A builder of automatic wafer inspection machines needs a wafer rotation arm with a ceramic end effector. It carries 300 mm wafers in a circle from loading to whole-wafer viewing to the microscope. It is delivered with one end effector fitted and two more arms ready for theirs. The host must be able to hold or release the wafer on each arm separately.

The unit works all day at 20 to 25 °C in clean, falling air, and must not shed particles onto wafers. The host supplies control, guarding, 24 V DC, air at 0.4 MPa and vacuum at −80 kPa. Four M8 bolts hold the unit to the host's deck, which is cut away at the rear. About 60 are needed a year.

The maker builds precision automation. It has machining, grinding and sheet-metal shops, and suppliers of castings, extrusions, mouldings, printed parts, springs, gears, technical ceramics, heat treatment and plating.

| Item | Target or limit |
|---|---|
| Wafer | 0.775 mm thick, 0.13 kg |
| Stations | 120° apart, wafer centres on radius 205 mm |
| Wafer rest heights: loading, viewing, microscope | 0, 40, 48 mm |
| Lift above rest before turning | at least 40; 8 to 15; at least 16 mm |
| Angle at station | ±0.1° |
| One exchange | 4 s at most |
| End effector, for carrier slots | 3.5 mm thick, 200 mm wide at most |
| Room, without arms and leads | 420 × 360 mm |
| Height above deck; depth below, at rear | 300; 80 mm at most |
| Levelling at the feet | at least 2 mm |
| Mass | 22 kg at most |
| Current | 2.5 A at most |
| Turning allowed | only within 2 mm of full lift |
| Arm hindered in rising or falling | drive cut within 5° |
| Air lost | raised wafers sink 25 mm at most; lowered arms stay down |

---

Heights count from the base's top face, angles anticlockwise from +x. Loading is at 250°, viewing at 10° and the microscope at 130°.

## What the wafer will bear

1. **Spacing.** Wafer centres on radius 205 are 355 mm apart, so neighbouring wafers clear each other by 55 mm.
2. **Grip.** Two suction pads of about 430 mm² hold 2 × 430 × 0.08 = 69 N at full vacuum. The wafer weighs 1.3 N, so smooth motion matters more than grip.

## Three heights from one lift

3. **The arms slide singly on the turret.** Lowering a rigid turret to the loading rest would push the viewing wafer 40 mm below its own rest. A double-acting cylinder on each arm would solve that, but needs six more air passages through the rotating joint. At 6 mm a passage, the joint grows by 36 mm.
4. **One fixed lift raises a ring under all three arms.** Each arm has a lower roller for the ring and an upper roller for a fixed track. It rests on whichever is higher, so the track sets the viewing and microscope heights.
5. **The ring has an 18 mm hump.** A flat ring that gives the microscope 16 mm of lift would give viewing 24, above its limit of 15. With the hump, a 50 mm stroke gives 50, 10 and 20 mm. The ramps slope 30° at mean radius, and one arm climbs while another descends, so their torques nearly cancel.
6. **An air cylinder of 25 mm bore drives the lift.** It gives 491 mm² × 0.4 MPa = 196 N, against an estimated 54 N at most. A spring balances much of the weight: 0.21 N/mm × (340 − 207) = 28 N with the lift up. Urethane bumpers brake both ends. A pilot-operated check valve on the lowering port traps the air above the piston, and the lifting line feeds its pilot. Without it, only seal friction would hold the lowered lift against about 12 N of spring surplus.

## Turning and standing still

7. **Conjugate cams turn the turret.** One cam turn gives 210° of motion and 150° of dwell. At 198°/s the move takes 1.06 s. Peak acceleration is 5.53 × 2.09 / 1.06² = 10.3 rad/s², or 0.27 N sideways on the wafer. A three-slot Geneva wheel at the same shaft speed peaks near 376 rad/s², or 10 N.
8. **A brushed 24 V gear motor is enough.** It may stop anywhere in the dwell, where the cams lock the turret. With three blades and wafers the turret has an estimated 0.04 kg m², which takes 0.04 × 10.3 = 0.4 N m; the arms' drag adds about 0.3, against 4.7 N m rated at the cams. A direct servo drive would need an encoder, and a brake or holding current.
9. **Play is set at assembly.** Six 19 mm followers sit on radius 42. The cam axle's flange is 0.5 mm eccentric; turning it ±15° shifts the cams 0.13 mm, until the followers just roll in the dwell.

## Vacuum to arms that never turn back

10. **A rotary union feeds three separate passages.** Tubes would wind up by a full turn every three exchanges. Four O-rings on a 22 mm journal divide three grooves. Each line goes on through a standpipe, in which a 3 mm pipe slides with its arm. The narrowest drillings are 1.6 mm.

## A blade for the carrier slot

11. **The blade is alumina.** It is 3 mm thick, 3.3 over its lapped pad rims, and forks to 176 mm. Its vacuum channel is closed from below by a bonded ceramic cover. The blade is bonded to an aluminium holder, which two jack screws level.

## When an arm sticks

12. **The ring can give way.** A spring holds it on a buffer with 9 N × 70 mm = 0.63 N m. An arm that sticks while climbing drags it round; within 2° a lever drops off the ring's trip pin, and its sensor makes the host cut the motor. The turret then runs at up to 1.76 × 120 / 1.06 = 199°/s, and the lever's fall of 1 mm to its switching point takes 14 ms, or 2.8°. The fall begins at 0.7°, when the pin's crest has passed, so the sensor drops out at 3.5°. A pin that let go at 4° would bring that to 5.5°, beyond the limit. A stop ends the movement at 17.5°. The same lever permits turning only in the last 1 mm of lift.

## Frame

13. **Milled plates and posts are screwed to a 15 mm base.** A cast frame would need patterns and still need all its seats machined, which 60 a year do not justify. Dowels place the parts that carry the spindle's bearings and the gears. Hollow M20 × 1 levelling screws let the M8 bolts through.

## How the pieces are made

- Frame, arms and holders: 6061 aluminium, milled and anodised. Pockets have cutter radii, and threads are reached from few sides.
- Sensor brackets and flags: mostly 5052 sheet, laser-cut, and bent where needed.
- Spindle, column and axle: stainless steel, turned, with bearing seats ground.
- Index cams: D2 steel, hardened. Bore and faces have stock for finishing afterwards, and the timing dowel's slot is then wire-cut.
- Ring cam: 42CrMo4, turned, track milled, nickel-plated.
- Blade: pressed, milled green, fired, ground and lapped. It needs stock on both faces.
- Bought: motor, cylinder, check valve, rails, bearings, followers, sensors, vacuum switches, fittings, seals and screws.

## Order of assembly

1. Levelling screws and axle into the base; cams, gear and column onto the axle.
2. Index wheel from the side, in the dwell; then posts, and the deck with union and spindle.
3. Lower bearing and nut from below; set the axle's eccentric.
4. Motor shelf; then guide wall with cylinder, lift and ring.
5. Hand wheel, balance spring and lift sensor.
6. Turret with arms and two empty holders; then cap, lever wall and track.
7. Remaining sensors, manifold, tubes and leads.
8. The holder with its cured blade last, from above; level it, test for leaks and set the lever's vane.

## Check against the brief

| Target | Verdict |
|---|---|
| Wafer; stations | Met: 69 N of grip for 1.3 N; arms 120° apart, wafer centres on radius 205 mm |
| Rest heights | Met: 0, 40, 48 mm |
| Lift above rest | Met: 50, 10, 20 mm, and 49, 9, 19 where turning may begin, against 40; 8 to 15; 16 |
| ±0.1° | To be tested; cam play gives 0.01/42 rad = 0.014° each way |
| 4 s exchange | To be tested; 360/198 + 2 × 50/90 = 2.9 s |
| End effector | Met: 3.3 thick, 176 wide, against 3.5 and 200 |
| Room | Met: about 360 × 321 mm, within 420 × 360 |
| Height; depth | Met: 266 of 300 with arms raised; 70 of 80 at most |
| Levelling | Met: 18 − 15 = 3 mm, against 2 |
| 22 kg | Estimated at 18.7 kg; to be weighed |
| 2.5 A | 1.8 + 8 × 0.02 = 1.96 A running. A brushed motor starts at several times its rated current, so the buyer must be asked to limit it to 2.5 − 0.16 = 2.34 A; starting current to be tested |
| Turning only near full lift | Set to 1 mm; to be tested |
| Hindered arm | Rising: sensor drops out at 3.5°; cut within 5° to be tested. Falling: missed |
| Air lost | Raised: to be tested. Lowered: trapped air gives 0.4 × 378 = 151 N against 12 N; how long it lasts is to be tested |
| Wafers held singly | Met: three separate passages |
| No particles on wafers | To be tested |
| All-day running | Not shown: the life of brushes, seals and followers must be worked out and tested |

Weak spots, which stay open until changed, tested or answered by the buyer (the model still lacks the first's hand release and the second's remedy, the ring's lip):

- Without air, the lowered lift has about 12 N of spring surplus, held by the air that the check valve traps. 12 N on the 378 mm² round the rod needs only 0.03 MPa, but how long the seals keep it must be tested. There is no rod lock, and a raised lift may sink about 20 mm. The trapped air also stays when the supply is shut off, and can still press the lift down with 151 N. Before anyone works on the unit, the lift must be raised, which vents that air, and only then the supply shut off. If the supply fails with the lift down, that is impossible, so the check valve must get a hand release, which isn't in the model yet.
- An arm that hangs up while descending does not push the ring, so the motor runs on. Only the arm sensor at loading shows it, once the lift is down. Before release the ring must get a lip over its falling ramp, so that a hanging arm drags it round too. Its shape, its fixing and its room between the arms' rollers have to be worked out. So has its play: trip and lever take 3.5° of the 5°, which leaves 1.5° for the play, the sensor and the host together. This must be tested at full speed.
- The ring need turn only 0.7° before the lever begins to fall, which is 0.9 mm at the trip pin's tip. Loose fits or a jolt may thus stop the motor without cause; this is to be tested.
- There is no slip clutch. A blade blocked sideways relies on the host's current limit and its check for a late dwell. The buyer must confirm both, and the force they leave on the blade must be worked out.
- The motor lead's loose end lies about 1 mm under the lowered blade. It must be clipped outside the sweep before running.
- Empty holders have open ports, so the host must keep their valves shut.
- A broken blade is replaced together with its holder.

design.py (build123d, millimetres) builds the pieces and their assembly, and ends with product, the parts list, where each made piece names the folder of its shop programs. Its other words: bodies: what moves as one, the first standing still; joins: how the copies of a body hold; joints: a tree, each at 0 in the pose drawn; after: joints that move first; flexible: thin and springy; stops: copies that meet at the end of a range; couples: gears, screws, belts and cables; followers: pushed along until they touch; springs: their two ends; order: each copy with the way it comes from, and how far; show: about six seconds of the product at work; stands: false if it is held, hung or bolted down; mounted: what a wall, door or bench holds; pushed: stays until it is moved on; bends: pressed aside as the other moves; part_of: the larger machine; carries: the load of its use; yearly: how many are made in a year; spec: the ratings, loads, sizes and flows of such a product; drives: what moves each axis; tools: tool points with their payload; harnesses: wires and cables with their ends, holds and runs, cut to length. Part 1 of 6:

FILE: design.py
"""Wafer rotation arm: a three-station transfer turret with a cam indexer, an air lift and a ceramic vacuum blade."""
from collections import namedtuple
from functools import cache
from math import acos, asin, atan2, cos, degrees, hypot, pi, radians, sin, sqrt, tan

from build123d import *


# The datum is on the turret's axis, in the top face of the base. Frame and lift pieces are dimensioned from it, column
# pieces from the column's axis at that level, arm pieces with x outward along the arm, at the front arm's height.
UP, DOWN, RIGHT, LEFT, BACK, FRONT = (0, 0, 1), (0, 0, -1), (1, 0, 0), (-1, 0, 0), (0, 1, 0), (0, -1, 0)
CUT = Mode.SUBTRACT


def polar(radius, angle, *height):
    return (radius * cos(radians(angle)), radius * sin(radians(angle)), *height)


def circle_of(count, radius, first, height):
    return [polar(radius, first + 360 * k / count, height) for k in range(count)]


# A set of like screws: seats are under the heads or their washers, way is where the shanks point, sunk is the depth of the counterbore,
# and split the thickness of a spring washer.
Screws = namedtuple("Screws", "standard d length way seats sunk washer split", defaults=[0, False, 0])
CAP, PAN, FLAT, GRUB, PIN = "ISO4762", "ISO7045", "ISO10642", "ISO4026", "ISO2338"
Spring = namedtuple("Spring", "outside wire coils free")
PITCH = {2: 0.4, 2.5: 0.45, 3: 0.5, 4: 0.7, 5: 0.8, 6: 1}
CLEARANCE = {2: 2.4, 2.5: 2.9, 3: 3.4, 4: 4.5, 5: 5.5, 6: 6.6}
COUNTERBORE = {2.5: 5, 3: 6.5, 4: 8, 5: 9.5, 6: 11}
CAP_HEAD = {2.5: (4.5, 2), 3: (5.5, 2.5), 4: (7, 3), 5: (8.5, 4), 6: (10, 5)}  # across, key
PAN_HEAD = {2: (4, 1.6), 2.5: (5, 2.1), 3: (5.6, 2.4), 4: (8, 3.1)}  # across, high
FLAT_KEY = {3: 2, 4: 2.5}
NUT = {3: (5.5, 2.4)}  # across flats, high
WASHER = {3: (7, 3.2, 0.5), 4: (9, 4.3, 0.8), 5: (10, 5.3, 1)}  # outside, inside, thick
LARGE_WASHER, SPLIT_WASHER, ROUND_NUT = (9, 3.2, 0.8), (9.2, 5.1, 1.2), (6, 3, 2.5)  # ISO 7093 M3, DIN 127 M5, DIN 546 M3
BEARINGS = {"686": (6, 8.2, 13, 5), "6003": (17, 22.8, 35, 10), "6805": (25, 28.8, 37, 7), "6902": (15, 19.2, 28, 7), "6903": (17, 21.2, 30, 7),
            "thin": (114.3, 118.7, 127, 6.35)}  # bore, inner ring, outside, width
PRESS, LOCATE, SLIP, GLUE_LINE, LEAD_IN, MILL_RADIUS, QUENCH_RADIUS = 0.02, 0.01, 0.04, 0.1, 0.5, 3.5, 0.5
SQUEEZE, RUNNING_SQUEEZE = 0.22, 0.1  # of O-rings that lie still, and of those that turn in a film of PFPE grease
PORT, PORT_DEEP, PORT_STUB, PORT_SEAT, FINE_PITCH = 5, 4.5, 3.5, 10, 1  # M5 ports for air and vacuum
CLINCH_NUT = (4.2, 0.9, 6.3, 1.5)  # shank, its length, body, its height

# ---- Axes
BASE_TOP = 85
STATIONS, INDEX_STEP = (250, 10, 130), 120  # front, right and rear arm
ARM_RISE = (0, 10, 18)
ARM_NAMES = ("front", "right", "rear")
LIFT_TRAVEL = (-30, 20)
COLUMN_X, MOTOR_X = -100, -164

# ---- Base
BASE_THICK, BASE_FRONT, BASE_CORNER = 15, -96, 0.5
BASE_OUTLINE = [(93, BASE_FRONT, BASE_CORNER), (93, 153, BASE_CORNER), (-20, 153, BASE_CORNER), (-20, 104, 6), (-92, 104, 6), (-92, 112, BASE_CORNER),
                (-251, 112, BASE_CORNER), (-251, -53, BASE_CORNER), (-171, -53, 8), (-171, BASE_FRONT, BASE_CORNER)]
BASE_POCKET, BASE_POCKET_DEEP = [(-19, -97), (13, -97), (13, -64, 4), (-19, -64, 4)], 5
SPARE_HOLE, SPARE_HOLE_D = (-156, -77, 0), 4
LEVELLERS = [(-235, -37), (-235, 96), (77, -80), (77, 137)]
LEVELLER_HEAD, LEVELLER_HIGH, LEVELLER_THREAD, LEVELLER_LONG, LEVELLER_BORE = 29, 7, 20, 18, 10
LEVELLER_RECESS, LEVELLER_SEAT, LEVELLER_TOMMY, TOMMY_ANGLES = 18, 5, (3.2, 3.5), range(0, 360, 45)
SPINDLE_HOLE = 25
EARTH_SCREW = Screws(PAN, 3, 6, DOWN, [(-54, -90, 0)])

# ---- Deck and its posts
DECK_Z = (37, 50)
DECK_RECESS, DECK_RECESS_Y, DECK_RECESS_WIDE = 47, (-65.5, -85), 14  # for the station sensor's plug
DECK_X, DECK_BACK, GATE_X, GATE_BACK, POST_FACE = (-50, 55), 80, (-19, 8), -79, 62  # the gate is the gap between the front posts
LEFT_FRONT, RIGHT_FRONT = [(DECK_X[0], -92), (-46, BASE_FRONT), (GATE_X[0], BASE_FRONT)], [(GATE_X[1], BASE_FRONT), (50, BASE_FRONT), (DECK_X[1], -91)]
DECK_OUTLINE = [*LEFT_FRONT, *[(x, GATE_BACK, 5.5) for x in GATE_X], *RIGHT_FRONT, *[(x, DECK_BACK) for x in DECK_X[::-1]]]
LEFT_POST = [*LEFT_FRONT, (GATE_X[0], -POST_FACE), (-30, -POST_FACE), (DECK_X[0], -80)]
RIGHT_POST = [*RIGHT_FRONT, (DECK_X[1], -POST_FACE), (GATE_X[1], -POST_FACE)]
REAR_POST = ((-30, DECK_X[1]), (POST_FACE, DECK_BACK))
DECK_SCREWS = Screws(CAP, 5, 16, DOWN, [(x, y, DECK_Z[1] - 5.5) for x, y in [(-26, -71), (16, -71), (-15, 71), (40, 71), (47.5, -71)]], 5.5)
TUBE_X, TUBE_Z, TUBE_D = (-13.5, 0, 13.5), 56.5, 6
TUBE_BAR, TUBE_WINDOW = ((-40, 32), (-75.5, -66.5), (DECK_Z[1], 59.5)), (-30, 22)
TUBE_BAR_SCREWS = Screws(CAP, 3, 12, DOWN, [(x, -71, TUBE_BAR[2][1] - 3.2) for x in (-35.5, 27.5)], 3.2)

# ---- Motor shelf, cable tower, lever wall
SHELF_Z = (51, 70.5)
SHELF_FRONT = -50
SHELF_OUTLINE = [(-214, SHELF_FRONT), (-155, SHELF_FRONT), (-132, -27), (-132, 31), (-141, 31, 4), (-141, 68), (-164, 101), (-178, 101), (-214, 70)]
SHELF_WALL = ((-211, -196), (-44, 70))
SHELF_POST = ((-178, -164), (68, 101))
SHELF_SCREWS = Screws(CAP, 5, 20, DOWN, [(x, y, SHELF_Z[1] - 8.5) for x, y in [(-203.5, -37), (-203.5, 51), (-171, 78)]], 8.5)
TIE_SCREW = Screws(CAP, 4, 8, DOWN, [(-204, -25, SHELF_Z[1])])
TOWER = ((-178, -113.5), (101, 116), (6, 168.5))
TOWER_SCREWS = Screws(CAP, 5, 20, FRONT, [(x, TOWER[1][1] - 5.5, z) for x, z in [(-171, 19.5), (-171, 58), (-125, 73), (-125, 105)]], 5.5)
TOWER_TOP_SCREWS = Screws(PAN, 4, 8, DOWN, [(x, 108.5, TOWER[2][1]) for x in (-161, -123)])
LEVER_WALL_X, LEVER_WALL_TOP, CHEEK_Y, FORK_Y, FORK_Z = (-140, -116), 110, (32.5, 72.5), (39, 64.5), (108, 133)
LEVER_WALL = [(101, 0), (101, LEVER_WALL_TOP), (CHEEK_Y[1], LEVER_WALL_TOP, MILL_RADIUS), (CHEEK_Y[1], FORK_Z[1]), (FORK_Y[1], FORK_Z[1]), (FORK_Y[1], FORK_Z[0], MILL_RADIUS),
              (FORK_Y[0], FORK_Z[0], MILL_RADIUS), (FORK_Y[0], FORK_Z[1]), (CHEEK_Y[0], FORK_Z[1]), (CHEEK_Y[0], 50), (91, 50, 6.5), (91, 0)]
LEVER_PIVOT, LEVER_PIN = (-126, 123), (6, 40)
LEVER_SEAT = BEARINGS["686"][2] - PRESS / 2  # bored through both cheeks
LEVER_SEATS = [((LEVER_PIVOT[0], y, LEVER_PIVOT[1]), way) for y, way in zip(CHEEK_Y, (BACK, FRONT))]
LEVER_Y, LEVER_HUB_BACK, LEVER_END, LEVER_SWING = (FORK_Y[0] + 0.1, 47), FORK_Y[1] - 0.1, -138, 19
LEVER_OUTLINE = [(LEVER_END, 148), (-50, 139), (-50, 123.5), (-92, 127.5, 6.5), (-94.5, 105), (LEVER_WALL_X[1], 105), (LEVER_WALL_X[1], 115), (LEVER_END, 115)]
LEVER_WINDOW, LEVER_WINDOW_FLOOR = [(46, 110), (57.5, 110), (57.5, 132.5, 2.5), (46, 132.5, 2.5)], -121
LEVER_SCREWS = Screws(GRUB, 3, 8, RIGHT, [(LEVER_PIVOT[0] - LEVER_PIN[0] / 2 - 8, y, LEVER_PIVOT[1]) for y in (42.5, 61)])
BEAM_ANGLE, LEVER_SWITCH = -50, 14.9  # the sensor's beam, from the pivot; the lever's turn at which the vane leaves it, 1 under the lift's top
VANE_RADII, VANE_THICK, VANE_SETTING = (31, 39), 2, 1  # its slots let it be set this far each way
VANE_FOOT = [(VANE_RADII[0], -LEVER_SWITCH), *[(VANE_RADII[1], a) for a in (-LEVER_SWITCH, -5, 4)]]
VANE_OUTLINE = [(-95, 135), (-110, 136.5), (-112, 107), *[tuple(Vector(LEVER_PIVOT) + polar(r, BEAM_ANGLE + a))[:2] for r, a in VANE_FOOT]]
VANE_SCREWS = Screws(CAP, 3, 8, FRONT, [(x, LEVER_Y[1] + VANE_THICK, z) for x, z in [(-103, 132), (-104, 121.5), (-105, 111)]], washer=True)

# ---- Rear frame with the fixed track
TRACK_Z, TRACK_RIM, TRACK_BORE, TRACK_REBATE, REBATE_ANGLES = (163, 171), 167.5, 120, 135, (-20, 109)
TRACK_OUTLINE = [(73, 3), (73, 103.5), (30, 146), (-12, 146), (-12, 114, 8), (-30, 114), (-68, 84), (-68, 41), (0, 41), (0, 3)]
TRACK_RUN_IN = ((50, 80), (-10, 22))
TRACK_WALL = ((-25, 53), (100, 111))
TRACK_POST = ((53, 65), (96, 111))
GUIDE_WALL = ((-12, 27), (111, 146))
TRACK_SCREWS = Screws(CAP, 5, 12, DOWN, [(x, y, TRACK_Z[1] - 5.2) for x, y in [(-15, 105.5), (24, 105.5), (59, 105.5), (7, 139.5)]], 5.2)
TRACK_HOLES = [(30, 81, 20), (68, 91.5, 7), (60, 91.5, 4.5), (51.5, 91.5, 4.5)]
TRACK_MARK, TRACK_MARK_FLOOR = [(44.5, 88.5), (41.5, 92)], 170
REST_PAD = [(61, -12), (79, -12), (79, 5), (61, 5)]  # along the rear arm
REST_PAD_SCREWS = Screws(FLAT, 3, 10, DOWN, [(73.5, y, 175.5) for y in (-7.5, 0.5)])
SIDE_PLATE = ((-13, -1), (146, 198), (26, 159))
SIDE_PLATE_SCREWS = Screws(CAP, 4, 40, BACK, [(-6.5, 116, z) for z in (45, 120)], 5)
BRACKET_Y, BRACKET_WEB, BRACKET_LIP, ROD_HOLE = (159, 199), -24, -38.5, 16
BRACKET_OUTLINE = [(-13, 23), (-13, 165), (BRACKET_LIP, 165), (BRACKET_LIP, 154.5), (BRACKET_WEB, 154.5), (BRACKET_WEB, 40), (-56, 40), (-56, 23)]
BRACKET_SCREWS = Screws(CAP, 5, 25, LEFT, [(SIDE_PLATE[0][1], 179, z) for z in (32, 87, 142)], washer=True, split=SPLIT_WASHER[2])
FOOT_SCREWS = Screws(CAP, 5, 20, UP, [(x, y, 5.5 - BASE_THICK) for x, y in [
    (-36, -87), (-26, -71), (21, -71), (42, -72), (-15, 71), (40, 71), (-203.5, -30), (-203.5, 55), (-171, 78),
    (2, 123), (16, 135), (-12, 105.5), (40, 105.5), (59, 105.5), (-128, 96)]], 5.5)

# ---- Dowels, which keep the spindle's bearings in line, the gears at their distance and the ring round the turret
BASE_DOWELS = Screws(PIN, 4, 12, UP, [(x, y, -7) for x, y in [(18, -87), (46, -87), (-24, 71), (49, 71), (-203.5, -15), (-203.5, 40), (19, 118), (-4, 139)]])
DECK_DOWELS = BASE_DOWELS._replace(seats=[(x, y, DECK_Z[0] - 7) for x, y in [(23, -87), (-5, 71)]])
SHELF_DOWELS = BASE_DOWELS._replace(seats=[(-203.5, y, SHELF_Z[0] - 7) for y in (-12, 26)])
DOWEL_SLOT = 1  # a dowel's slot is so much longer than it is wide

# ---- Air lift
CYLINDER_AT, CYLINDER_SIDE, CYLINDER_Z, CYLINDER_ROD, ROD_END = (-36, 179), 40, (-73, 23), 12, 59.5
CYLINDER_SCREWS = Screws(CAP, 5, 100, UP, [(CYLINDER_AT[0] + i, CYLINDER_AT[1] + j, CYLINDER_Z[0] + 6) for i in (-14, 14) for j in (-14, 14)], 6)
AIR_PORTS = [(CYLINDER_AT[0] - CYLINDER_SIDE / 2, CYLINDER_AT[1], z) for z in (14, -2, -64)]  # the rod seal's relief, lowering, lifting
FITTING_BORE, ORIFICE = 2, 0.5  # the orifice meters the lowering port's exhaust, for a rise of 90 mm/s; the elbow meters the descent
CHECK_VALVE, PILOT = (10, 22), (9, 15, 11)  # across and long; the pilot's socket: across, its reach from the axis, its place along it
LIFT_RAIL_AT, LIFT_RAIL_WIDE, LIFT_RAIL_Z, LIFT_BLOCK_Z = (-15, 128), 15, (40, 160), 110  # miniature rail 15, long carriage
LIFT_RAIL_HIGH, LIFT_RACE, LIFT_BLOCK, RAIL_SEAT, RAIL_PLAY = 10, ((5.5, 8), 1.2), (32, 16, 58.8), 16.5, 0.05  # the race's place and depth; the carriage: wide, high, long
RAIL_SHOULDER = (3, 2)  # width and height of the edge that a rail is pushed against
LIFT_RAIL_SCREWS = Screws(CAP, 3, 12, RIGHT, [(LIFT_RAIL_AT[0] - 5.5, LIFT_RAIL_AT[1], z) for z in (60, 100, 140)], 4.5)
LIFT_ARM_X, LIFT_ARM_Z = (-42, -31), (91, 129)
LIFT_BLOCK_SCREWS = Screws(CAP, 3, 10, RIGHT, [(-37.5, LIFT_RAIL_AT[1] + i, LIFT_BLOCK_Z + j) for i in (-12.5, 12.5) for j in (-12.5, 12.5)], 4.5)
HOOK_Y, HOOK_JAW, HOOK_THROAT = (167, 194.5), (70, 82), -49
HOOK_OUTLINE = [(-57, HOOK_JAW[0]), (-32, HOOK_JAW[0]), (-32, HOOK_JAW[1]), (HOOK_THROAT, HOOK_JAW[1]), (HOOK_THROAT, 92), (LIFT_ARM_X[0], 92), (LIFT_ARM_X[0], LIFT_ARM_Z[1]), (-57, LIFT_ARM_Z[1])]
HOOK_SCREWS = Screws(CAP, 6, 16, RIGHT, [(-49, 181, z) for z in (100, 120.5)], 8)
BUMPER, BUMPER_STUD, BUMPER_SQUEEZE = (8, 6), (4, 6), (0.4, 0.5)  # across and high; thread and length; the braking way at the stroke's foot and top
BUMPER_EDGE, RING_BUMPER = 0.5, (LIFT_ARM_X[1], 71, 124.5)  # the third bumper ends the ring's release
BUMPER_SEATS = [((-50, CYLINDER_AT[1], HOOK_JAW[0] + LIFT_TRAVEL[0] + BUMPER_SQUEEZE[0] - BUMPER[1]), UP),
                ((-34, CYLINDER_AT[1], LIFT_ARM_Z[1] + LIFT_TRAVEL[1] - BUMPER_SQUEEZE[1] + BUMPER[1]), DOWN), (RING_BUMPER, RIGHT)]
JOINT_NECK, JOINT_DISC, JOINT_DISC_THICK, JOINT_TOP = 11, 22, 8.9, LIFT_ARM_Z[0] - ROD_END
JOINT_STUD, JOINT_FLATS = (6, 10), (10, 6)  # thread and length; across and high
BALANCE_AT, BALANCE_Z, BALANCE_SPRING = (-53, 148), (-76, 111), Spring(17, 1.5, 66, 340)  # 38 N against 26 to 29 with the lift down, 28 N against 47 to 54 with it up
GUIDE, GUIDE_BORE, GUIDE_SPIGOT = (13, 154), (8.5, 57), (11, 6)  # across and long
ON_GUIDE, GUIDE_SCREW = Pos(*BALANCE_AT, BALANCE_Z[0]), Screws(FLAT, 3, 10, UP, [(0, 0, -BASE_TOP - BALANCE_Z[0])])
PLUNGER, PLUNGER_SUNK = (8, 65), 7
LEG_X, LEG_NOTCH, LEG_END = (-80, -66), 104, BALANCE_Z[0] - 1
LEG_OUTLINE = [(92, 0), (LEG_NOTCH, 0), (LEG_NOTCH, -BASE_THICK), (118, -BASE_THICK), (118, 16, 6.5), (142, 16, 6.5), (142, LEG_END), (154, LEG_END), (154, 32), (92, 32)]
LEG_TOP_SCREW = Screws(CAP, 5, 35, DOWN, [(-73, 98, 25)], 7)
SPRING_FOOT = ((LEG_X[0], -44), (139, 157), (-BASE_TOP, BALANCE_Z[0]))
SPRING_FOOT_SCREW = Screws(CAP, 5, 12, UP, [(-73, 148, 5.3 - BASE_TOP)], 5.3)
SPRING_SEAT = ((-62, LIFT_ARM_X[0]), (140, 163), (BALANCE_Z[1], LIFT_ARM_Z[1]))
LIFT_FLAG_Y, LIFT_FLAG_TIP, LIFT_FLAG_THICK = 126, -94, 1.5  # stiff enough to be tumbled
LIFT_FLAG_X = SPRING_SEAT[0][0] - LIFT_FLAG_THICK / 2
LIFT_FLAG_LINE = [(LIFT_FLAG_X, SPRING_SEAT[1][1]), (LIFT_FLAG_X, LIFT_FLAG_Y), (LIFT_FLAG_TIP, LIFT_FLAG_Y)]
LIFT_VANE_Z, LIFT_VANE_ROOT, LIFT_FLAG_NECK = (-26, 31), (-82, -8), (138, 118)  # the vane leaves its sensor when the lift is down; its root passes under the leg
SPRING_SEAT_SCREWS = Screws(CAP, 4, 30, RIGHT, [(LIFT_FLAG_X - LIFT_FLAG_THICK / 2, y, 123.5) for y in (149, 157.5)])

# ---- Ring cam on the lift
RING_PLATE_Z, RING_PLATE_BORE = (95, 100), 110
RING_PLATE = [(-69, -49), (-48, -70), (53, -70), (69, -49), (69, 92), (-69, 92)]
NOSE_Y, NOSE_Z, NOSE_RELIEF = 66, RING_PLATE_Z[1] - 1.5, 4  # the lift arm's nose lies in a groove of the plate, which centres the ring on the turret
LIFT_ARM = [(NOSE_Y, NOSE_Z), (96, NOSE_Z, MILL_RADIUS), (96, LIFT_ARM_Z[0]), (211, LIFT_ARM_Z[0]), (211, LIFT_ARM_Z[1]), (NOSE_Y, LIFT_ARM_Z[1])]
LIFT_ARM_HOLES, LIFT_ARM_HOLE = [(sum(LIFT_ARM_X) / 2, LIFT_ARM[3][0], z) for z in (96, 106)], (3, 6)
RIB_WIDE, RIB_X, RIB_Y, RIB_Z = 8, (-65, 65), (-46, 68), (82, RING_PLATE_Z[0])
RIB_SCREWS = Screws(CAP, 3, 12, DOWN, [(0, y, RING_PLATE_Z[1]) for y in (-40, 63.5)])
PLATE_GUSSET = [(RIB_Y[0], RIB_Z[1]), (RIB_Y[0], RIB_Z[0]), (12, RIB_Z[0]), (72, 51, 6.5), (72, 44.5), (84, 44.5), (84, RIB_Z[0]), (RIB_Y[1], RIB_Z[0]), (RIB_Y[1], RIB_Z[1])]
PLATE_BEAM = ((RING_PLATE[-1][0], RING_PLATE[-2][0]), (RIB_Y[1], RING_PLATE[-1][1]), RIB_Z)  # carries the plate's rear edge to the lift arm
BEAM_SCREWS = Screws(CAP, 3, 12, DOWN, [(x, y, RING_PLATE_Z[1]) for x in (-61, 61) for y in (73, 87)])
RING_PLATE_SCREWS = Screws(CAP, 5, 20, UP, [(-36.5, y, RIB_Z[0] + 6) for y in (74.5, 85.5)], 6)
HOUSING_D, HOUSING_TOP, RING_BEARING_Z = 138, 119.5, 110
HOUSING_BORE, HOUSING_RELIEF, RING_FOOT, RING_SHOULDER = 118, 124, 107.5, RING_BEARING_Z + BEARINGS["thin"][3]
HOUSING_SPIGOT, HOUSING_SPIGOT_LONG = 122, 1.2  # in a recess as deep as the groove
HOUSING_CLIP, CAM_CLIP, CLIP_THICK, CLIP_GROOVE, CLIP_PLAY = (129.6, 123), (117.9, 112.3), 1.2, 1.3, 0.3  # spiral retaining rings: outside and inside
HOUSING_SCREWS = Screws(CAP, 3, 10, UP, circle_of(4, 64, 45, RING_PLATE_Z[0]))
RING_R, RING_LOW, RING_HUMP = (53.5, 58.5), 130.5, ARM_RISE[2]
LOWER_ROLLER, RAMP_SLOPE = 14, radians(30)
Ramp = namedtuple("Ramp", "foot way hollow crest")  # the angle of its foot, the way it rises, the radii of its two bends
DOWN_RAMP = Ramp(246, -1, 70, 12)
RAMP_LONG = RING_HUMP / tan(RAMP_SLOPE) + (DOWN_RAMP.hollow + DOWN_RAMP.crest) * tan(RAMP_SLOPE / 2)
RAMP_SPAN = degrees(2 * RAMP_LONG / sum(RING_R))
# One arm climbs just as the arm ahead of it comes down, so that their torques on the ring and on the turret nearly cancel.
UP_RAMP = Ramp(DOWN_RAMP.foot - RAMP_SPAN - INDEX_STEP, 1, DOWN_RAMP.crest + LOWER_ROLLER, DOWN_RAMP.hollow - LOWER_ROLLER)
RING_PIN_D, RING_PIN_Z, RING_PIN_END, RING_STUD, RING_PITCH = 6, 125.5, 81, (4, 5), 0.5
GROOVED_PIN_D, GROOVED_PIN_END = 5, 74
DRIVER_SLOT = (1, 1.2)  # wide, deep
HOOK_GROOVE, SPRING_RADIUS, RING_SPRING = (2, 3), 70, Spring(9, 0.9, 17, 15.5)  # the groove's width and root; the ring gives way at 0.6 N m, twice the arms' drag with friction
POST_D, POST_RADIUS, POST_TOP, BUFFER_ANGLE, ANCHOR_ANGLE = 10, 79, 122, 235, 308
POST_HIGH, BUFFER_TIP, ANCHOR_TIP, TOMMY_HOLE = POST_TOP - RING_PLATE_Z[1], (3, 14), (5, 6), (3.5, 6.5)
ANCHOR_HIGH = POST_HIGH - 1.5  # its shoulder clears the spring's coils
BUFFER_D, BUFFER_BORE, BUFFER_HIGH = 16, 5, 7.5  # the bore, and the post's shank on which the nut tightens
RING_PINS = [BUFFER_ANGLE + degrees(asin((BUFFER_D + RING_PIN_D) / 2 / POST_RADIUS)) + a for a in (0, 90)]
# With the lift up, the interlock lever lies on the trip pin. When the ring has given way by 2 degrees it drops off, and stays off until the lift is lowered.
TRIP_PIN, TRIP_HOLE, TRIP_ANGLE, TRIP_Z = (3, 18), 3.05, 146, 121.5  # it ends flush with the ring's bore
RING_RELEASE, STOP_PIN_D, STOP_STUD, STOP_PITCH = 17.5, 10, (8, RING_STUD[1]), 0.75  # the stop pin bears 50 MPa at the drive's peak torque
STOP_EDGE = Vector(RING_BUMPER[0] + BUMPER[1] - BUMPER_EDGE, RING_BUMPER[1] + BUMPER[0] / 2 - BUMPER_EDGE)
STOP_ANGLE = degrees(atan2(STOP_EDGE.Y, STOP_EDGE.X) - asin((STOP_PIN_D / 2 + BUMPER_EDGE) / STOP_EDGE.length)) - RING_RELEASE
POST_SEATS, POST_TURNS = [polar(POST_RADIUS, a, RING_PLATE_Z[1]) for a in (BUFFER_ANGLE, ANCHOR_ANGLE)], (20, -45)
POST_SCREW = Screws(FLAT, 4, 10, UP, [(0, 0, RING_PLATE_Z[0] - RING_PLATE_Z[1])])
RING_HOOKS = [Vector(polar(POST_RADIUS, ANCHOR_ANGLE, RING_PIN_Z)), Vector(polar(SPRING_RADIUS, RING_PINS[1], RING_PIN_Z))]
RING_PULL = (RING_HOOKS[1] - RING_HOOKS[0]).normalized()
RING_SPRING_ENDS = [RING_HOOKS[0] + RING_PULL * ANCHOR_TIP[0] / 2, RING_HOOKS[1] - RING_PULL * (GROOVED_PIN_D + 1) / 2]
RING_SPRING_LONG = (RING_SPRING_ENDS[1] - RING_SPRING_ENDS[0]).length

# ---- Gear motor and spur pair
GEARHEAD_SIDE, GEARHEAD_HIGH, MOTOR_FLANGE, MOTOR_HOLES = 61, 41, 3, 49.5
GEARHEAD_PILOT = 24
MOTOR_D, CAN_TOP, BELL_TOP, BOSS_TOP, BRUSH_Z, STAKE_Z = 62, 99.5, 120, 129.5, 109, (68, 74)  # above the shelf
BRUSH_SEAT, BRUSH_CAP_D, GROMMET_AT, GROMMET = 21, 14, (-28, 0, BRUSH_Z), (13, 4)
BELL_SCREW_ANGLES, STAKE_ANGLES, TIMING_ANGLE = (88, 208, 328), (50, 90, 230, 270), 295
MOTOR_SCREWS = Screws(PAN, 4, 50, DOWN, [(MOTOR_X + i * MOTOR_HOLES / 2, j * MOTOR_HOLES / 2, SHELF_Z[1] + GEARHEAD_HIGH + MOTOR_FLANGE) for i in (-1, 1) for j in (-1, 1)])
MODULE, PINION_TEETH, GEAR_TEETH, BACKLASH, GEAR_Z = 1, 30, 78, 0.08, (29, 37)  # the backlash leaves room for the axle's setting
PINION_X = COLUMN_X - MODULE * (PINION_TEETH + GEAR_TEETH) / 2
SHAFT_D, SHAFT_FLAT, PINION_Z = 8, 3.5, (28, 36.5)
PINION_HUB, PINION_HUB_Z, PINION_NECK = 18, (39, 47), 12  # the neck passes the dwell flag
PINION_SCREW = Screws(GRUB, 4, 5, BACK, [(0, -SHAFT_FLAT - 5, sum(PINION_HUB_Z) / 2)])

# ---- Column and indexer
AXLE_FLANGE, AXLE_FLANGE_Z, AXLE_D, COLUMN_BEARINGS = 46, (-6, 1), 22, (44, 87)
# The flange is eccentric: turned from below, it moves the cams 0.13 to or from the turret, until the followers just roll in the dwell.
AXLE_THROW, AXLE_SWING, AXLE_SLOT, AXLE_ACCESS = 0.5, 15, (9, 3, 3), 14  # the screwdriver's slot is long, wide and deep
AXLE_CIRCLE, AXLE_ANGLES, AXLE_RECESS, ON_FLANGE = 17, range(45, 360, 90), (10, 5), Pos(0, AXLE_THROW)  # the screws' recesses are wide and deep
AXLE_NUT_Z, AXLE_TOP, COLUMN_WAIST = COLUMN_BEARINGS[1] + BEARINGS["6903"][3], 101, 27.5
COLUMN_SEATS = [BEARINGS[size][2] - PRESS for size in ("6003", "6903")]
HUB_PILOT, CAP_PILOT = COLUMN_SEATS[0] - LOCATE, BEARINGS["6903"][2] - SLIP
AXLE_SCREWS = Screws(CAP, 4, 10, UP, [polar(AXLE_CIRCLE, angle, AXLE_RECESS[1] - BASE_THICK) for angle in AXLE_ANGLES], AXLE_RECESS[1], True)
COLUMN_D, COLUMN_FLANGE, COLUMN_Z, COLUMN_FLANGE_TOP = 45, 58, (38, 107), 46.5
COLUMN_HOLE_D, COLUMN_HOLE_Z, COLUMN_HOLE_ANGLE = 6, 97.5, 260
COLUMN_SCREWS = Screws(CAP, 3, 25, DOWN, circle_of(4, 25.7, 40, COLUMN_FLANGE_TOP))
NECK_D, NECK_FLATS, NECK_Z, WHEEL_D, WHEEL_TOP = 32.5, 27, (112, 136.5), 61, 146.5
NECK_SCREWS = Screws(CAP, 3, 10, DOWN, circle_of(4, 19.8, 30, NECK_Z[0]))
WHEEL_SCREWS = Screws(CAP, 4, 16, DOWN, circle_of(4, 10.3, COLUMN_HOLE_ANGLE, WHEEL_TOP), washer=True)
DWELL_DISC, DWELL_TAB, DWELL_TAB_ANGLES = 75, 47, (210, 250)
DWELL_SLOTS, DWELL_SLOT_RADIUS, DWELL_SLOT_SPAN, DWELL_SLOT_WIDE = (-28, 0, 28), 33, 14, 3.5
CAM_Z, CAM_THICK, CAM_TIP, HUB_D, HUB_COLLAR, HUB_BORE = (2, 19), 7, 89.5, 58, 80, 30
CAM_CIRCLE, CAM_SUNK = 34.5, 4.2  # of the screws
CAM_DOWEL = Screws(PIN, 5, 20, UP, [(CAM_CIRCLE, 0, CAM_Z[0] + 2)])  # times the two cams in their radial slots
WIRE_HOLE = 4  # from which such a slot is cut
CAM_SCREWS = [Screws(CAP, 4, 10, way, circle_of(4, CAM_CIRCLE, -22.5 * way[2], face + CAM_SUNK * way[2]), CAM_SUNK) for way, face in ((UP, CAM_Z[0]), (DOWN, CAM_Z[1] + CAM_THICK))]
INDEX_PERIOD, FOLLOWER_RADIUS, FOLLOWER_D, FOLLOWER_TREAD, FOLLOWER_STUD, CAM_PLAY = 210, 42, 19, (1.5, 7.5), 8, 0.01
CAM_RELIEF = 0.03  # more play in mid-index, so that flanks set in the dwell bind nowhere
HALF_DWELL = (360 - INDEX_PERIOD) // 2
FOLLOWER_ANGLES = ((90, 210, 330), (30, 150, 270))  # under and over the wheel
INDEX_WHEEL_D, INDEX_WHEEL_Z, STATION_FIN, STATION_FIN_ANGLE, FIN_SPAN, FIN_Z = 98, (10, 18), 58.5, 260, 6, (13, 15)
INDEX_WHEEL_THICK = INDEX_WHEEL_Z[1] - INDEX_WHEEL_Z[0]
KEY, KEY_FLOOR, KEYWAY_TOP, KEY_ENDS = 5, 4.5, 9.8, (INDEX_WHEEL_Z[0], INDEX_WHEEL_Z[0] + 10)  # DIN 6885 B on a shaft of 15

# ---- Spindle and rotary union
UNION_D, UNION_Z, UNION_SPIGOT, UNION_FACE = 76, (29.5, 63), 60, -34
UNION_RECESS, UNION_SEAT = 82, DECK_Z[1] - 0.5  # the deck is spot-faced for its flange
UNION_SCREWS = Screws(CAP, 4, 20, UP, circle_of(3, 34, 90, DECK_Z[0]))
JOURNAL_D, SEAL_Z, SEAL_CORD, GROOVE_Z, PASSAGE = 22, (32.5, 38.5, 44.5, 50.5), 1.5, (35.5, 41.5, 47.5), 2.5
UNION_RISER_Y, SPINDLE_DRILLINGS, PORT_RECESS, PORT_RECESS_DEEP = -21, 7.5, 5, 1 - SQUEEZE  # the recess takes an O-ring 3 x 1
JOURNAL_NECK = (21.3, 2.4, 4.4)  # across, and wide at root and rim: it keeps a cross hole's edge off the seals that pass over it
CROSS_HOLE, SEAL_GROOVE, GROOVE_D, BEARING_RELIEF = 2, 2, 25, (34, 0.8)
UNION_DRILLINGS = [Rot(0, 0, degrees(atan2(UNION_RISER_Y, x))) for x in TUBE_X]
RISER_PLUGS = Screws(GRUB, 3, 3, UP, [(x, UNION_RISER_Y, UNION_Z[0]) for x in TUBE_X])
UNION_PLUG = Screws(GRUB, 3, 3, LEFT, [(UNION_SPIGOT / 2 - 0.5, 0, 0)])
SPINDLE_BEARINGS, SPINDLE_NECK, SPIGOT_D, SPIGOT_TOP, PORT_Z = (-10, 56), 18, 24, 77, 80.5
NUT_ROOM = 40  # for the lock nut's socket
SPINDLE_COLLAR, COLLAR_TOP = 28, 63.8  # on the upper bearing
WAVE_WASHER, WAVE_HIGH, WAVES, SHIM = (27.6, 23, 0.3), 1.4, 3, (28, 20, 0.2)  # outside, inside, thick; they preload both bearings
WAVE_Z = SPINDLE_BEARINGS[0] + BEARINGS["6902"][3]
SPINDLE_END, SPINDLE_RELIEF, JOURNAL_FOOT = -BASE_THICK, SPINDLE_BEARINGS[0] + 2.2, 30.5
SPINDLE_PASSAGES = [(station + 60, z) for station, z in zip(STATIONS, GROOVE_Z)]
LOWER_SEAT, UPPER_SEAT = BEARINGS["6902"][2] + SLIP / 4, BEARINGS["6805"][2] - PRESS  # the lower outer ring slides in its seat, H7

# ---- Turret
CORE_FACE, CORE_CORNER, CORE_Z, CAP_THICK = 18, 26, (64, 213), 6
CORE_SCREW = Screws(CAP, 6, 30, DOWN, [(0, 0, SPIGOT_TOP + 20)], CORE_Z[1] - SPIGOT_TOP - 20)
CORE_DOWEL = Screws(PIN, 5, 10, UP, [(SPINDLE_DRILLINGS, 0, SPIGOT_TOP - 6)])  # times the arms to the spindle's key
CAP_LOBE = [(24, -19, 4), (37, -35), (27.5, -43.6)]
CAP_SCREWS = Screws(CAP, 4, 10, DOWN, [(14, 10, CORE_Z[1] + 1.8)], 4.2)
CAP_HOLE, CAP_HOLE_D = (15, -8), 5
RAIL_WIDE, RAIL_HIGH, RAIL_RACE, BLOCK_WIDE, BLOCK_HIGH, BLOCK_LONG, BLOCK_Z = 30, 9, ((5, 7), 1), 50, 15, 50.5, 141  # wide miniature rail 30
RAIL_SCREWS = Screws(CAP, 4, 10, LEFT, [(CORE_FACE + 4.5, 0, z) for z in (87, 127, 167, 207)], 4.5)
ARM_TRAVEL = (-31, CORE_Z[1] - BLOCK_Z - BLOCK_LONG / 2)  # from the foot block to the cap
RAIL_END_HOLES = [(CORE_FACE + RAIL_HIGH, 10.5, z) for z in (CORE_Z[0] + 3, CORE_Z[1] - 3)]  # M3, for stop screws while the cap is off
CORNER_SCREW = Screws(CAP, 4, 6, LEFT, [(CORE_CORNER, 0, 204.5)])
FOOT_BLOCK_SIDE = -16.5
FOOT_BLOCK = [(CORE_CORNER, -5.5), (38, FOOT_BLOCK_SIDE), (45, FOOT_BLOCK_SIDE), (51.5, -9), (51.5, 8), (48, 12), (40, 12), (CORE_CORNER, 5.5)]  # along a corner of the core
FOOT_BLOCK_Z, FOOT_BLOCK_LEG = (77, BLOCK_Z - BLOCK_LONG / 2 + ARM_TRAVEL[0]), 33
FOOT_BLOCK_SCREWS = Screws(CAP, 3, 12, LEFT, [(FOOT_BLOCK_LEG, 0, z) for z in (67.5, 73.5)])
PIPE_AT, PIPE_D, PIPE_Z, STANDPIPE_D, STANDPIPE_Z = (29, 30), 3, (112, 199), 7, (78, 162.5)
PIPE_BORE, PIPE_TIP, STANDPIPE_BORE, SEAL_ROOM = 2, (2.6, 0.75), 4, 1.4  # the tip's lead-in is across and long
PIPE_CORD, PIPE_SQUEEZE, PIPE_SEAL_ROOM = 1.5, 0.2, 2  # an O-ring 3 x 1.5 in PFPE grease; 12 % is left with the thinnest cord and the pipe off centre
GLAND_D, GLAND_BORE, GLAND_LONG, GLAND_FLANGE = PIPE_D + 2 * PIPE_CORD * (1 - PIPE_SQUEEZE), 3.05, 2, 1  # the gland centres the standpipe on the pipe
SEAL_SEAT, SEAL_SEAT_BORE = 1, 3.2
PIPE_SEAL_Z = STANDPIPE_Z[1] - GLAND_LONG - PIPE_SEAL_ROOM
# A standpipe rocks on the O-ring at its foot, so that its top follows the pipe by 1 each way, and the rail alone guides the arm.
STANDPIPE_SOCKET, FOOT_SEAL_D, FOOT_SEAL_Z, STANDPIPE_KEEPER = 7.5, 6, 83.2, polar(1, -30, 0)  # the last is the way to its screw
STANDPIPE_SCREW = Screws(PAN, 2, 4, BACK, [(Vector(PIPE_AT).rotate(Axis.Z, -60).X, FOOT_BLOCK_SIDE, PORT_Z)])  # its tip stands loose in the standpipe's wall
PIPE_FEED = STANDPIPE_SCREW.d - PITCH[STANDPIPE_SCREW.d]  # that screw's core hole runs on past the socket, and meets the drilling from the core's port
SPRING_POST = (3, 3.5)  # thread and its length
ROD_AT, ROD_D, HANGER_Z = (30, -36.5), 3, 203  # the rod has a film of PFPE grease
ROD_STUD, ROD_Z, HANGER_FLATS = (2.5, 3.6), (FOOT_BLOCK_Z[0] + 2, HANGER_Z + 5), 6
PUSH_SPRING, PULL_SPRING, PULL_AT, EYE_HIGH = Spring(4.2, 0.35, 90, 120), Spring(5.6, 0.5, 100, 60), (29, 39), 5  # 500 MPa in the coils, 740 in the hooks

# ---- Arm
SPACER_X, CARRIAGE_FACE, CARRIAGE_HALF, CARRIAGE_FOOT = (CORE_FACE + BLOCK_HIGH, 39), 47, 24, 128
SEAT_Z, HOLDER_STEP, HOLDER_TOP, HOLDER_END, HOLDER_HALF, BLADE_ROOT = (187, 195), 199.5, 202.5, 85, 32, 56
LUG_Z, LUG_PLAY, COLLAR = (117, 119.5), 1, (7, ROD_D + 0.2, 1.5)  # the lug clears the rod all round; the push spring stands on a collar that floats on it
PUSH_Z = LUG_Z[1] + COLLAR[2]
LUG_OUTLINE = [(SPACER_X[1], -CARRIAGE_HALF), (SPACER_X[1], -32), (31.5, -41, 2), (25.5, -39.5, 2), (26.5, -32.5), (SPACER_X[0], -27, MILL_RADIUS), (SPACER_X[0], -CARRIAGE_HALF)]
SPACER_SCREWS = Screws(CAP, 4, 6, LEFT, [(SPACER_X[0] + 1.8, y, BLOCK_Z - 9) for y in (-17.5, 17.5)], 4.2)
CARRIAGE_SCREWS = Screws(CAP, 4, 14, LEFT, [(CARRIAGE_FACE - 4.2, y, BLOCK_Z + 9) for y in (-17.5, 17.5)], 4.2)
SEAT_OUTLINE = [(30, -22.5), (38, -HOLDER_HALF), (43, -HOLDER_HALF, MILL_RADIUS), (43, -44), (58, -44, 3), (58, -HOLDER_HALF, MILL_RADIUS), (HOLDER_END, -HOLDER_HALF),
                (HOLDER_END, HOLDER_HALF), (36, HOLDER_HALF), (30, 25)]
LEDGE_X, LEDGE_Z = 48, 157  # the web is faced below the gusset
CARRIAGE_WEB = [(SPACER_X[1], CARRIAGE_FOOT), (LEDGE_X, CARRIAGE_FOOT), (LEDGE_X, SEAT_Z[0], 4.5), (58, SEAT_Z[0]), (58, SEAT_Z[1]),
                (SPACER_X[1], SEAT_Z[1])]  # the corner under the seat keeps the cutter's radius
GUSSET, GUSSET_HALF = [(LEDGE_X, LEDGE_Z), (58, LEDGE_Z), (58, 168.5), (64, 168.5), (HOLDER_END, 180), (HOLDER_END, SEAT_Z[0]), (LEDGE_X, SEAT_Z[0])], 5.5
LOWER_ROLLER_X, LOWER_ROLLER_Z, LOWER_STUD, ROLLER_RACE = (53.5, 58.5), RING_LOW + LOWER_ROLLER / 2, (5, 8), 9.5
UPPER_ROLLER, UPPER_ROLLER_X, UPPER_STUD = 10, (60.5, 66.5), (5, 7)
UPPER_ROLLER_Z = TRACK_RIM - ARM_RISE[1] + UPPER_ROLLER / 2
ROLLER_PLATE, ROLLER_BOSS = (3, 29, 13), (8, 3)
ROLLER_SEATS = (CARRIAGE_FACE + ROLLER_PLATE[0], GUSSET[1][0])
LOWER_TREAD, UPPER_TREAD = ([x - seat for x in xs] for xs, seat in zip((LOWER_ROLLER_X, UPPER_ROLLER_X), ROLLER_SEATS))
ROLLER_PLATE_SCREWS = Screws(FLAT, 3, 8, LEFT, [(CARRIAGE_FACE + ROLLER_PLATE[0], y, LOWER_ROLLER_Z) for y in (-10.5, 10.5)])
HOLDER_OUTLINE = [(28.5, -22.5), (36.5, -HOLDER_HALF), (HOLDER_END, -HOLDER_HALF), (HOLDER_END, HOLDER_HALF), (BLADE_ROOT, HOLDER_HALF, MILL_RADIUS), (BLADE_ROOT, 42.5), (27.5, 42.5),
                  (24.8, 39.5), (24.8, 24.5), (28.5, 24.5, 2.5)]
HOLDER_SCREWS = Screws(PAN, 3, 12, DOWN, [(x, y, HOLDER_TOP) for x in (35, 49) for y in (-23.5, 23.5)], washer=True)
HOLDER_PULL_SCREWS = Screws(CAP, 4, 12, UP, [(x, y, SEAT_Z[0]) for x, y in [(80, -19.5), (80, 19.5), (60, -24)]])
JACK_SCREWS = Screws(GRUB, 3, 12, DOWN, [(x, y, SEAT_Z[1] + 12) for x, y in [(48, 13), (38, -13)]])
HOLDER_GROOVE, HOLDER_PASSAGE_Z, BLADE_PORT = [PIPE_AT, (34, 35.5), (45, 35.5)], 197.1, (66, 14.5)
# The blade lies on a dry land, in which the pull screws' holes end. Its glue lies in a bed, and a gutter round that takes what is pressed out.
GLUE_BED = [(68, -29), (72, -29), (75, -26), (75, -15), (81, -9), (81, 9), (75, 15), (75, 26), (72, 29), (63, 29), (60, 26), (60, -14), (65, -19), (65, -26)]
GUTTER = (2, 0.6)  # wide and deep
HOLDER_PORT, HOLDER_PASSAGE, HOLDER_SLANT = 2.4, (1.6, 45), -45
HOLDER_NOTCH, HOLDER_NOTCH_D = (26.5, RAIL_END_HOLES[1][1]), 10  # passes a stop screw in the rail
HOLDER_PLUG = Screws(GRUB, 2, 3, polar(1, HOLDER_SLANT, 0), [(39.5, 41, HOLDER_PASSAGE_Z)])
HOLDER_SPOT_FACE = (2.5, 4)  # across and deep: the passage's drill starts square on its floor
WING, WING_TOP = [(20, 10), (36.5, HOLDER_HALF), (HOLDER_END, HOLDER_HALF), (HOLDER_END, 50), (20, 50)], HOLDER_TOP - 0.5  # the lid's wing lies a step lower
LID_OUTLINE, LID_THICK = [(25.8, 27, 2), (31.5, 27, 2), (36, 32.5, 2), (49, 32.5, 2), (49, 40, 3), (25.8, 40, 3)], 1
STANDOFF_AT, STANDOFF = (50, -38), (8, 15)
STANDOFF_SCREW = Screws(CAP, 4, 14, UP, [(*STANDOFF_AT, SEAT_Z[0])])
FLAG_Z, FLAG_THICK, FLAG_FINGER = (179, 186), 1, (5.5, 170, 2.5)  # the finger's width and end, and the radius at its root
FLAG_WAY, FLAG_BEND, FLAG_LEG = Vector(polar(1, -STATIONS[0])), Vector(80, 33), 15  # at the front station the last leg lies along x
FLAG_LINE = [*[(x, CARRIAGE_HALF + FLAG_THICK / 2) for x in (SPACER_X[1], 50)], FLAG_BEND, FLAG_BEND + FLAG_WAY * FLAG_LEG]
FINGER_AT = (FLAG_LINE[-1] - FLAG_WAY * FLAG_FINGER[0] / 2).rotate(Axis.Z, STATIONS[0])
FLAG_SCREWS = Screws(CAP, 2.5, 6, FRONT, [(43, CARRIAGE_HALF + 1, z) for z in (175, 182)])

# ---- Blade, for a 300 mm wafer
BLADE_THICK, PAD_RIM, PAD_DEEP, PAD_WIDE, WAFER_CENTRE, WAFER_KG = 3, 0.3, 0.5, 8.5, 205, 0.128
BLADE_NECK, BLADE_SHOULDER, BLADE_TIP, TIP_RADIUS = 113, [(154, 71.5), (175, 83.5), (200, 88)], (220, 78.8), 9.2

BLADE_THROAT = [(199, 67), (179.5, 57), (166, 42), (158.7, 24), (157, 0)]
PAD_LINE, PAD_HOLE, BLADE_BOSS, BLADE_BOSS_D, NECK_RADIUS = [(178, 70), (198, 77), (220.5, 78.8)], 6, (131, 0), 7, 8
BLADE_CHANNEL = [BLADE_BOSS, (146, 40), (162, 61), PAD_LINE[0]]
CHANNEL_WIDE, CHANNEL_DEEP, COVER_WIDE, COVER_THICK, COVER_HOLE = 4, 1.7, 9.5, 0.6, 2
COVER_PLAY, COVER_BED = 1, 0.2  # beside and over the cover, for what the blade strays and warps in firing; it is bonded flush, and epoxy fills both

# ---- Vacuum manifold and switches
MANIFOLD, MANIFOLD_PORT_X, MANIFOLD_PORT_Y, MANIFOLD_PORTS = ((-220, -203), (-5, 17), (SHELF_Z[1], 110.5)), -213.5, 6, (105, 94, 83)
MANIFOLD_SCREWS = Screws(CAP, 3, 40, DOWN, [(-207.2, y, 104.5) for y in (-0.5, 12.5)], 6)
SWITCH_FACE, SWITCH_PLATE_Y, SWITCH_PLATE_Z, SWITCH_PLATE_THICK = -235, (-8, 72), (1.5, 78.5), 1.5
SWITCH_BEND = (SWITCH_FACE + SWITCH_PLATE_THICK / 2, SWITCH_PLATE_Z[1] - SWITCH_PLATE_THICK / 2)
SWITCH_PLATE = [(SWITCH_BEND[0], SWITCH_PLATE_Z[0]), SWITCH_BEND, (-200, SWITCH_BEND[1])]
SWITCH_PLATE_NOTCH, SWITCH_PLATE_CORNER = [(-224, -10), (-198, -10), (-198, 31), (-224, 31, 3)], 4  # clears the manifold
SWITCH_PLATE_SCREWS = Screws(CAP, 4, 16, DOWN, [(-207, y, SWITCH_PLATE_Z[1]) for y in (39, 63)])
SWITCHES, SWITCH_SIZE, SWITCH_EAR = [(56, 40), (32, 48.5), (8, 40)], (15, 15, 34.5), (11, 12.5)
SWITCH_PORT, SWITCH_COLLAR, SWITCH_PORT_X = (3, 9), (4.6, 3), -6  # across and long; a tube 4 x 2.5 is pushed on up to the collar
SWITCH_SCREWS = Screws(CAP, 3, 8, RIGHT, [(SWITCH_FACE - 3, y + side * SWITCH_EAR[0], z + SWITCH_EAR[1]) for y, z in SWITCHES for side in (-1, 1)], washer=True)
SPACER_D, SPACER_HIGH = 8, 6.5

# ---- Slot sensors (seat, the way of the prongs, the way of the socket) and their brackets
SENSOR_SOCKET, SOCKET_SIZE = 23, (7, 12)
SENSOR_SCREW = Screws(PAN, 2, 5, LEFT, [(3, 0, z) for z in (9.3, 14.6)])
BRACKET_THICK, SETTING = 2, 2.5  # how far a bracket slides in its slots
SENSOR_PLATE, SENSOR_PLATE_Z = [(8, -105), (22, -105), (22, -94), (32, -94), (32, -77), (8, -77)], (129.5, 131.5)
STATION_PLATE, STATION_PLATE_Y = [(-15, 10), (-4, 10), (-4, 4), (3, 4), (3, 32), (-15, 32)], (-71.5, -68.5)
SENSOR_BLOCK = ((-113, -103), (92, 136), (0, 16))
SENSOR_BLOCK_SCREWS = Screws(CAP, 3, 20, DOWN, [(-108, y, SENSOR_BLOCK[2][1] - 3.2) for y in (97, 106)], 3.2)
LEVER_SENSOR_SEAT = Vector(LEVER_PIVOT) + polar(VANE_RADII[1] + 8.5, BEAM_ANGLE)  # its prongs point at the pivot
LEVER_SHELF, LEVER_BEND_X = LEVER_SENSOR_SEAT + polar(BRACKET_THICK / 2, BEAM_ANGLE), LEVER_WALL_X[1] + BRACKET_THICK / 2
LEVER_BRACKET = [(LEVER_BEND_X, 52), (LEVER_BEND_X, LEVER_SHELF.Y + (LEVER_SHELF.X - LEVER_BEND_X) / tan(radians(BEAM_ANGLE))), LEVER_SHELF + polar(6, BEAM_ANGLE + 90)]
LEVER_BRACKET_Y, LEVER_BRACKET_SCREWS = (41, 67), Screws(CAP, 3, 8, LEFT, [(LEVER_WALL_X[1] + BRACKET_THICK, y, 57.5) for y in (46, 62)])
SENSORS = {"dwell": ((-126.5, SHELF_FRONT, 37.5), BACK, UP), "station": ((-10, STATION_PLATE_Y[1], 14), BACK, UP), "arm": ((FINGER_AT.X, FINGER_AT.Y, SENSOR_PLATE_Z[1]), UP, FRONT),
           "lever": ((LEVER_SENSOR_SEAT.X, LEVER_Y[1] + VANE_THICK / 2, LEVER_SENSOR_SEAT.Y), Vector(LEFT).rotate(Axis.Y, -BEAM_ANGLE), BACK),
           "lift": ((SENSOR_BLOCK[0][1], LIFT_FLAG_Y, 7), RIGHT, FRONT)}
ARM_BRACKET, ARM_BRACKET_Y, ARM_BRACKET_THICK = [(26, 51.5), (55, 51.5), (55, 128), (22, 128)], (-96, -76), 3
ARM_BRACKET_SCREWS = Screws(CAP, 4, 10, DOWN, [(x, -86, DECK_Z[1] + ARM_BRACKET_THICK) for x in (33, 45.5)])
SENSOR_PLATE_SCREWS = Screws(PAN, 3, 5, DOWN, [(27, y, SENSOR_PLATE_Z[1]) for y in (-89.5, -81.5)])
DWELL_BEND = (SHELF_FRONT - BRACKET_THICK / 2, 32.5)
DWELL_BRACKET = [(DWELL_BEND[0], 63), DWELL_BEND, (-67, DWELL_BEND[1])]
DWELL_LUG_X, DWELL_TAB_X, DWELL_TAB_TOP, DWELL_CHAMFER = (-185, -155), (-130.5, -123), 55, 12
DWELL_BRACKET_SCREWS = Screws(CAP, 3, 8, BACK, [(x, SHELF_FRONT - BRACKET_THICK, 57.5) for x in (-178, -161)], washer=True)
STATION_FOOT = [(-16, -95.5), (-1, -95.5), (3, -84), (3, STATION_PLATE_Y[0]), (-4, STATION_PLATE_Y[0]), (-4, -79), (-16, -84)]
STATION_BEND = (STATION_PLATE_Y[0] - BRACKET_THICK / 2, BRACKET_THICK / 2 - BASE_POCKET_DEEP)
STATION_BRACKET = [(STATION_FOOT[0][1], STATION_BEND[1]), STATION_BEND, (STATION_BEND[0], 25)]
STATION_BRACKET_SCREWS = Screws(CAP, 3, 8, DOWN, [(x, -89, BRACKET_THICK - BASE_POCKET_DEEP) for x in (-12, -5)])
STATION_PLATE_SCREWS = Screws(PAN, 3, 5, BACK, [(-0.5, STATION_PLATE_Y[0] - BRACKET_THICK, z) for z in (8, 21)])
CABLE_BRACKET_X, CABLE_BRACKET_TOP = (-120.5, -80), 37
CABLE_BEND = (BASE_FRONT - BRACKET_THICK / 2, CABLE_BRACKET_TOP - BRACKET_THICK / 2)
CABLE_BRACKET = [(CABLE_BEND[0], -BASE_THICK), CABLE_BEND, (-76, CABLE_BEND[1])]
CABLE_BRACKET_SCREWS = Screws(CAP, 3, 8, BACK, [(x, BASE_FRONT - BRACKET_THICK, -BASE_THICK / 2) for x in (-113.5, -87)])

# ---- Leads: each runs in a loose braid, which ties and P-clips gather to a neck
BRAID_NECK, BRAID_WALL, BRAID_THICK, BRAID_STEPS = 5.5, 0.3, 9, 3
TIE_STRAP, TIE_HEAD, TIE_TAG = (2.5, 1), (3.6, 4.7, 5), (0.8, 8, 25)  # cable tie 2.5 x 100
TIE_HEADS = {"motor": BACK, "dwell": DOWN, "station": BACK}  # on the other leads they stand upward
CLIP_WIDE, CLIP_WALL, CLIP_REACH = 10, 1, 5
CLIP_BORES = {"Cable": BRAID_NECK, "Twin": 2 * BRAID_NECK, "Hose": 13}
Clip = namedtuple("Clip", "seat up along kind")  # the screw's place on the face, the face's normal, the way of the bore
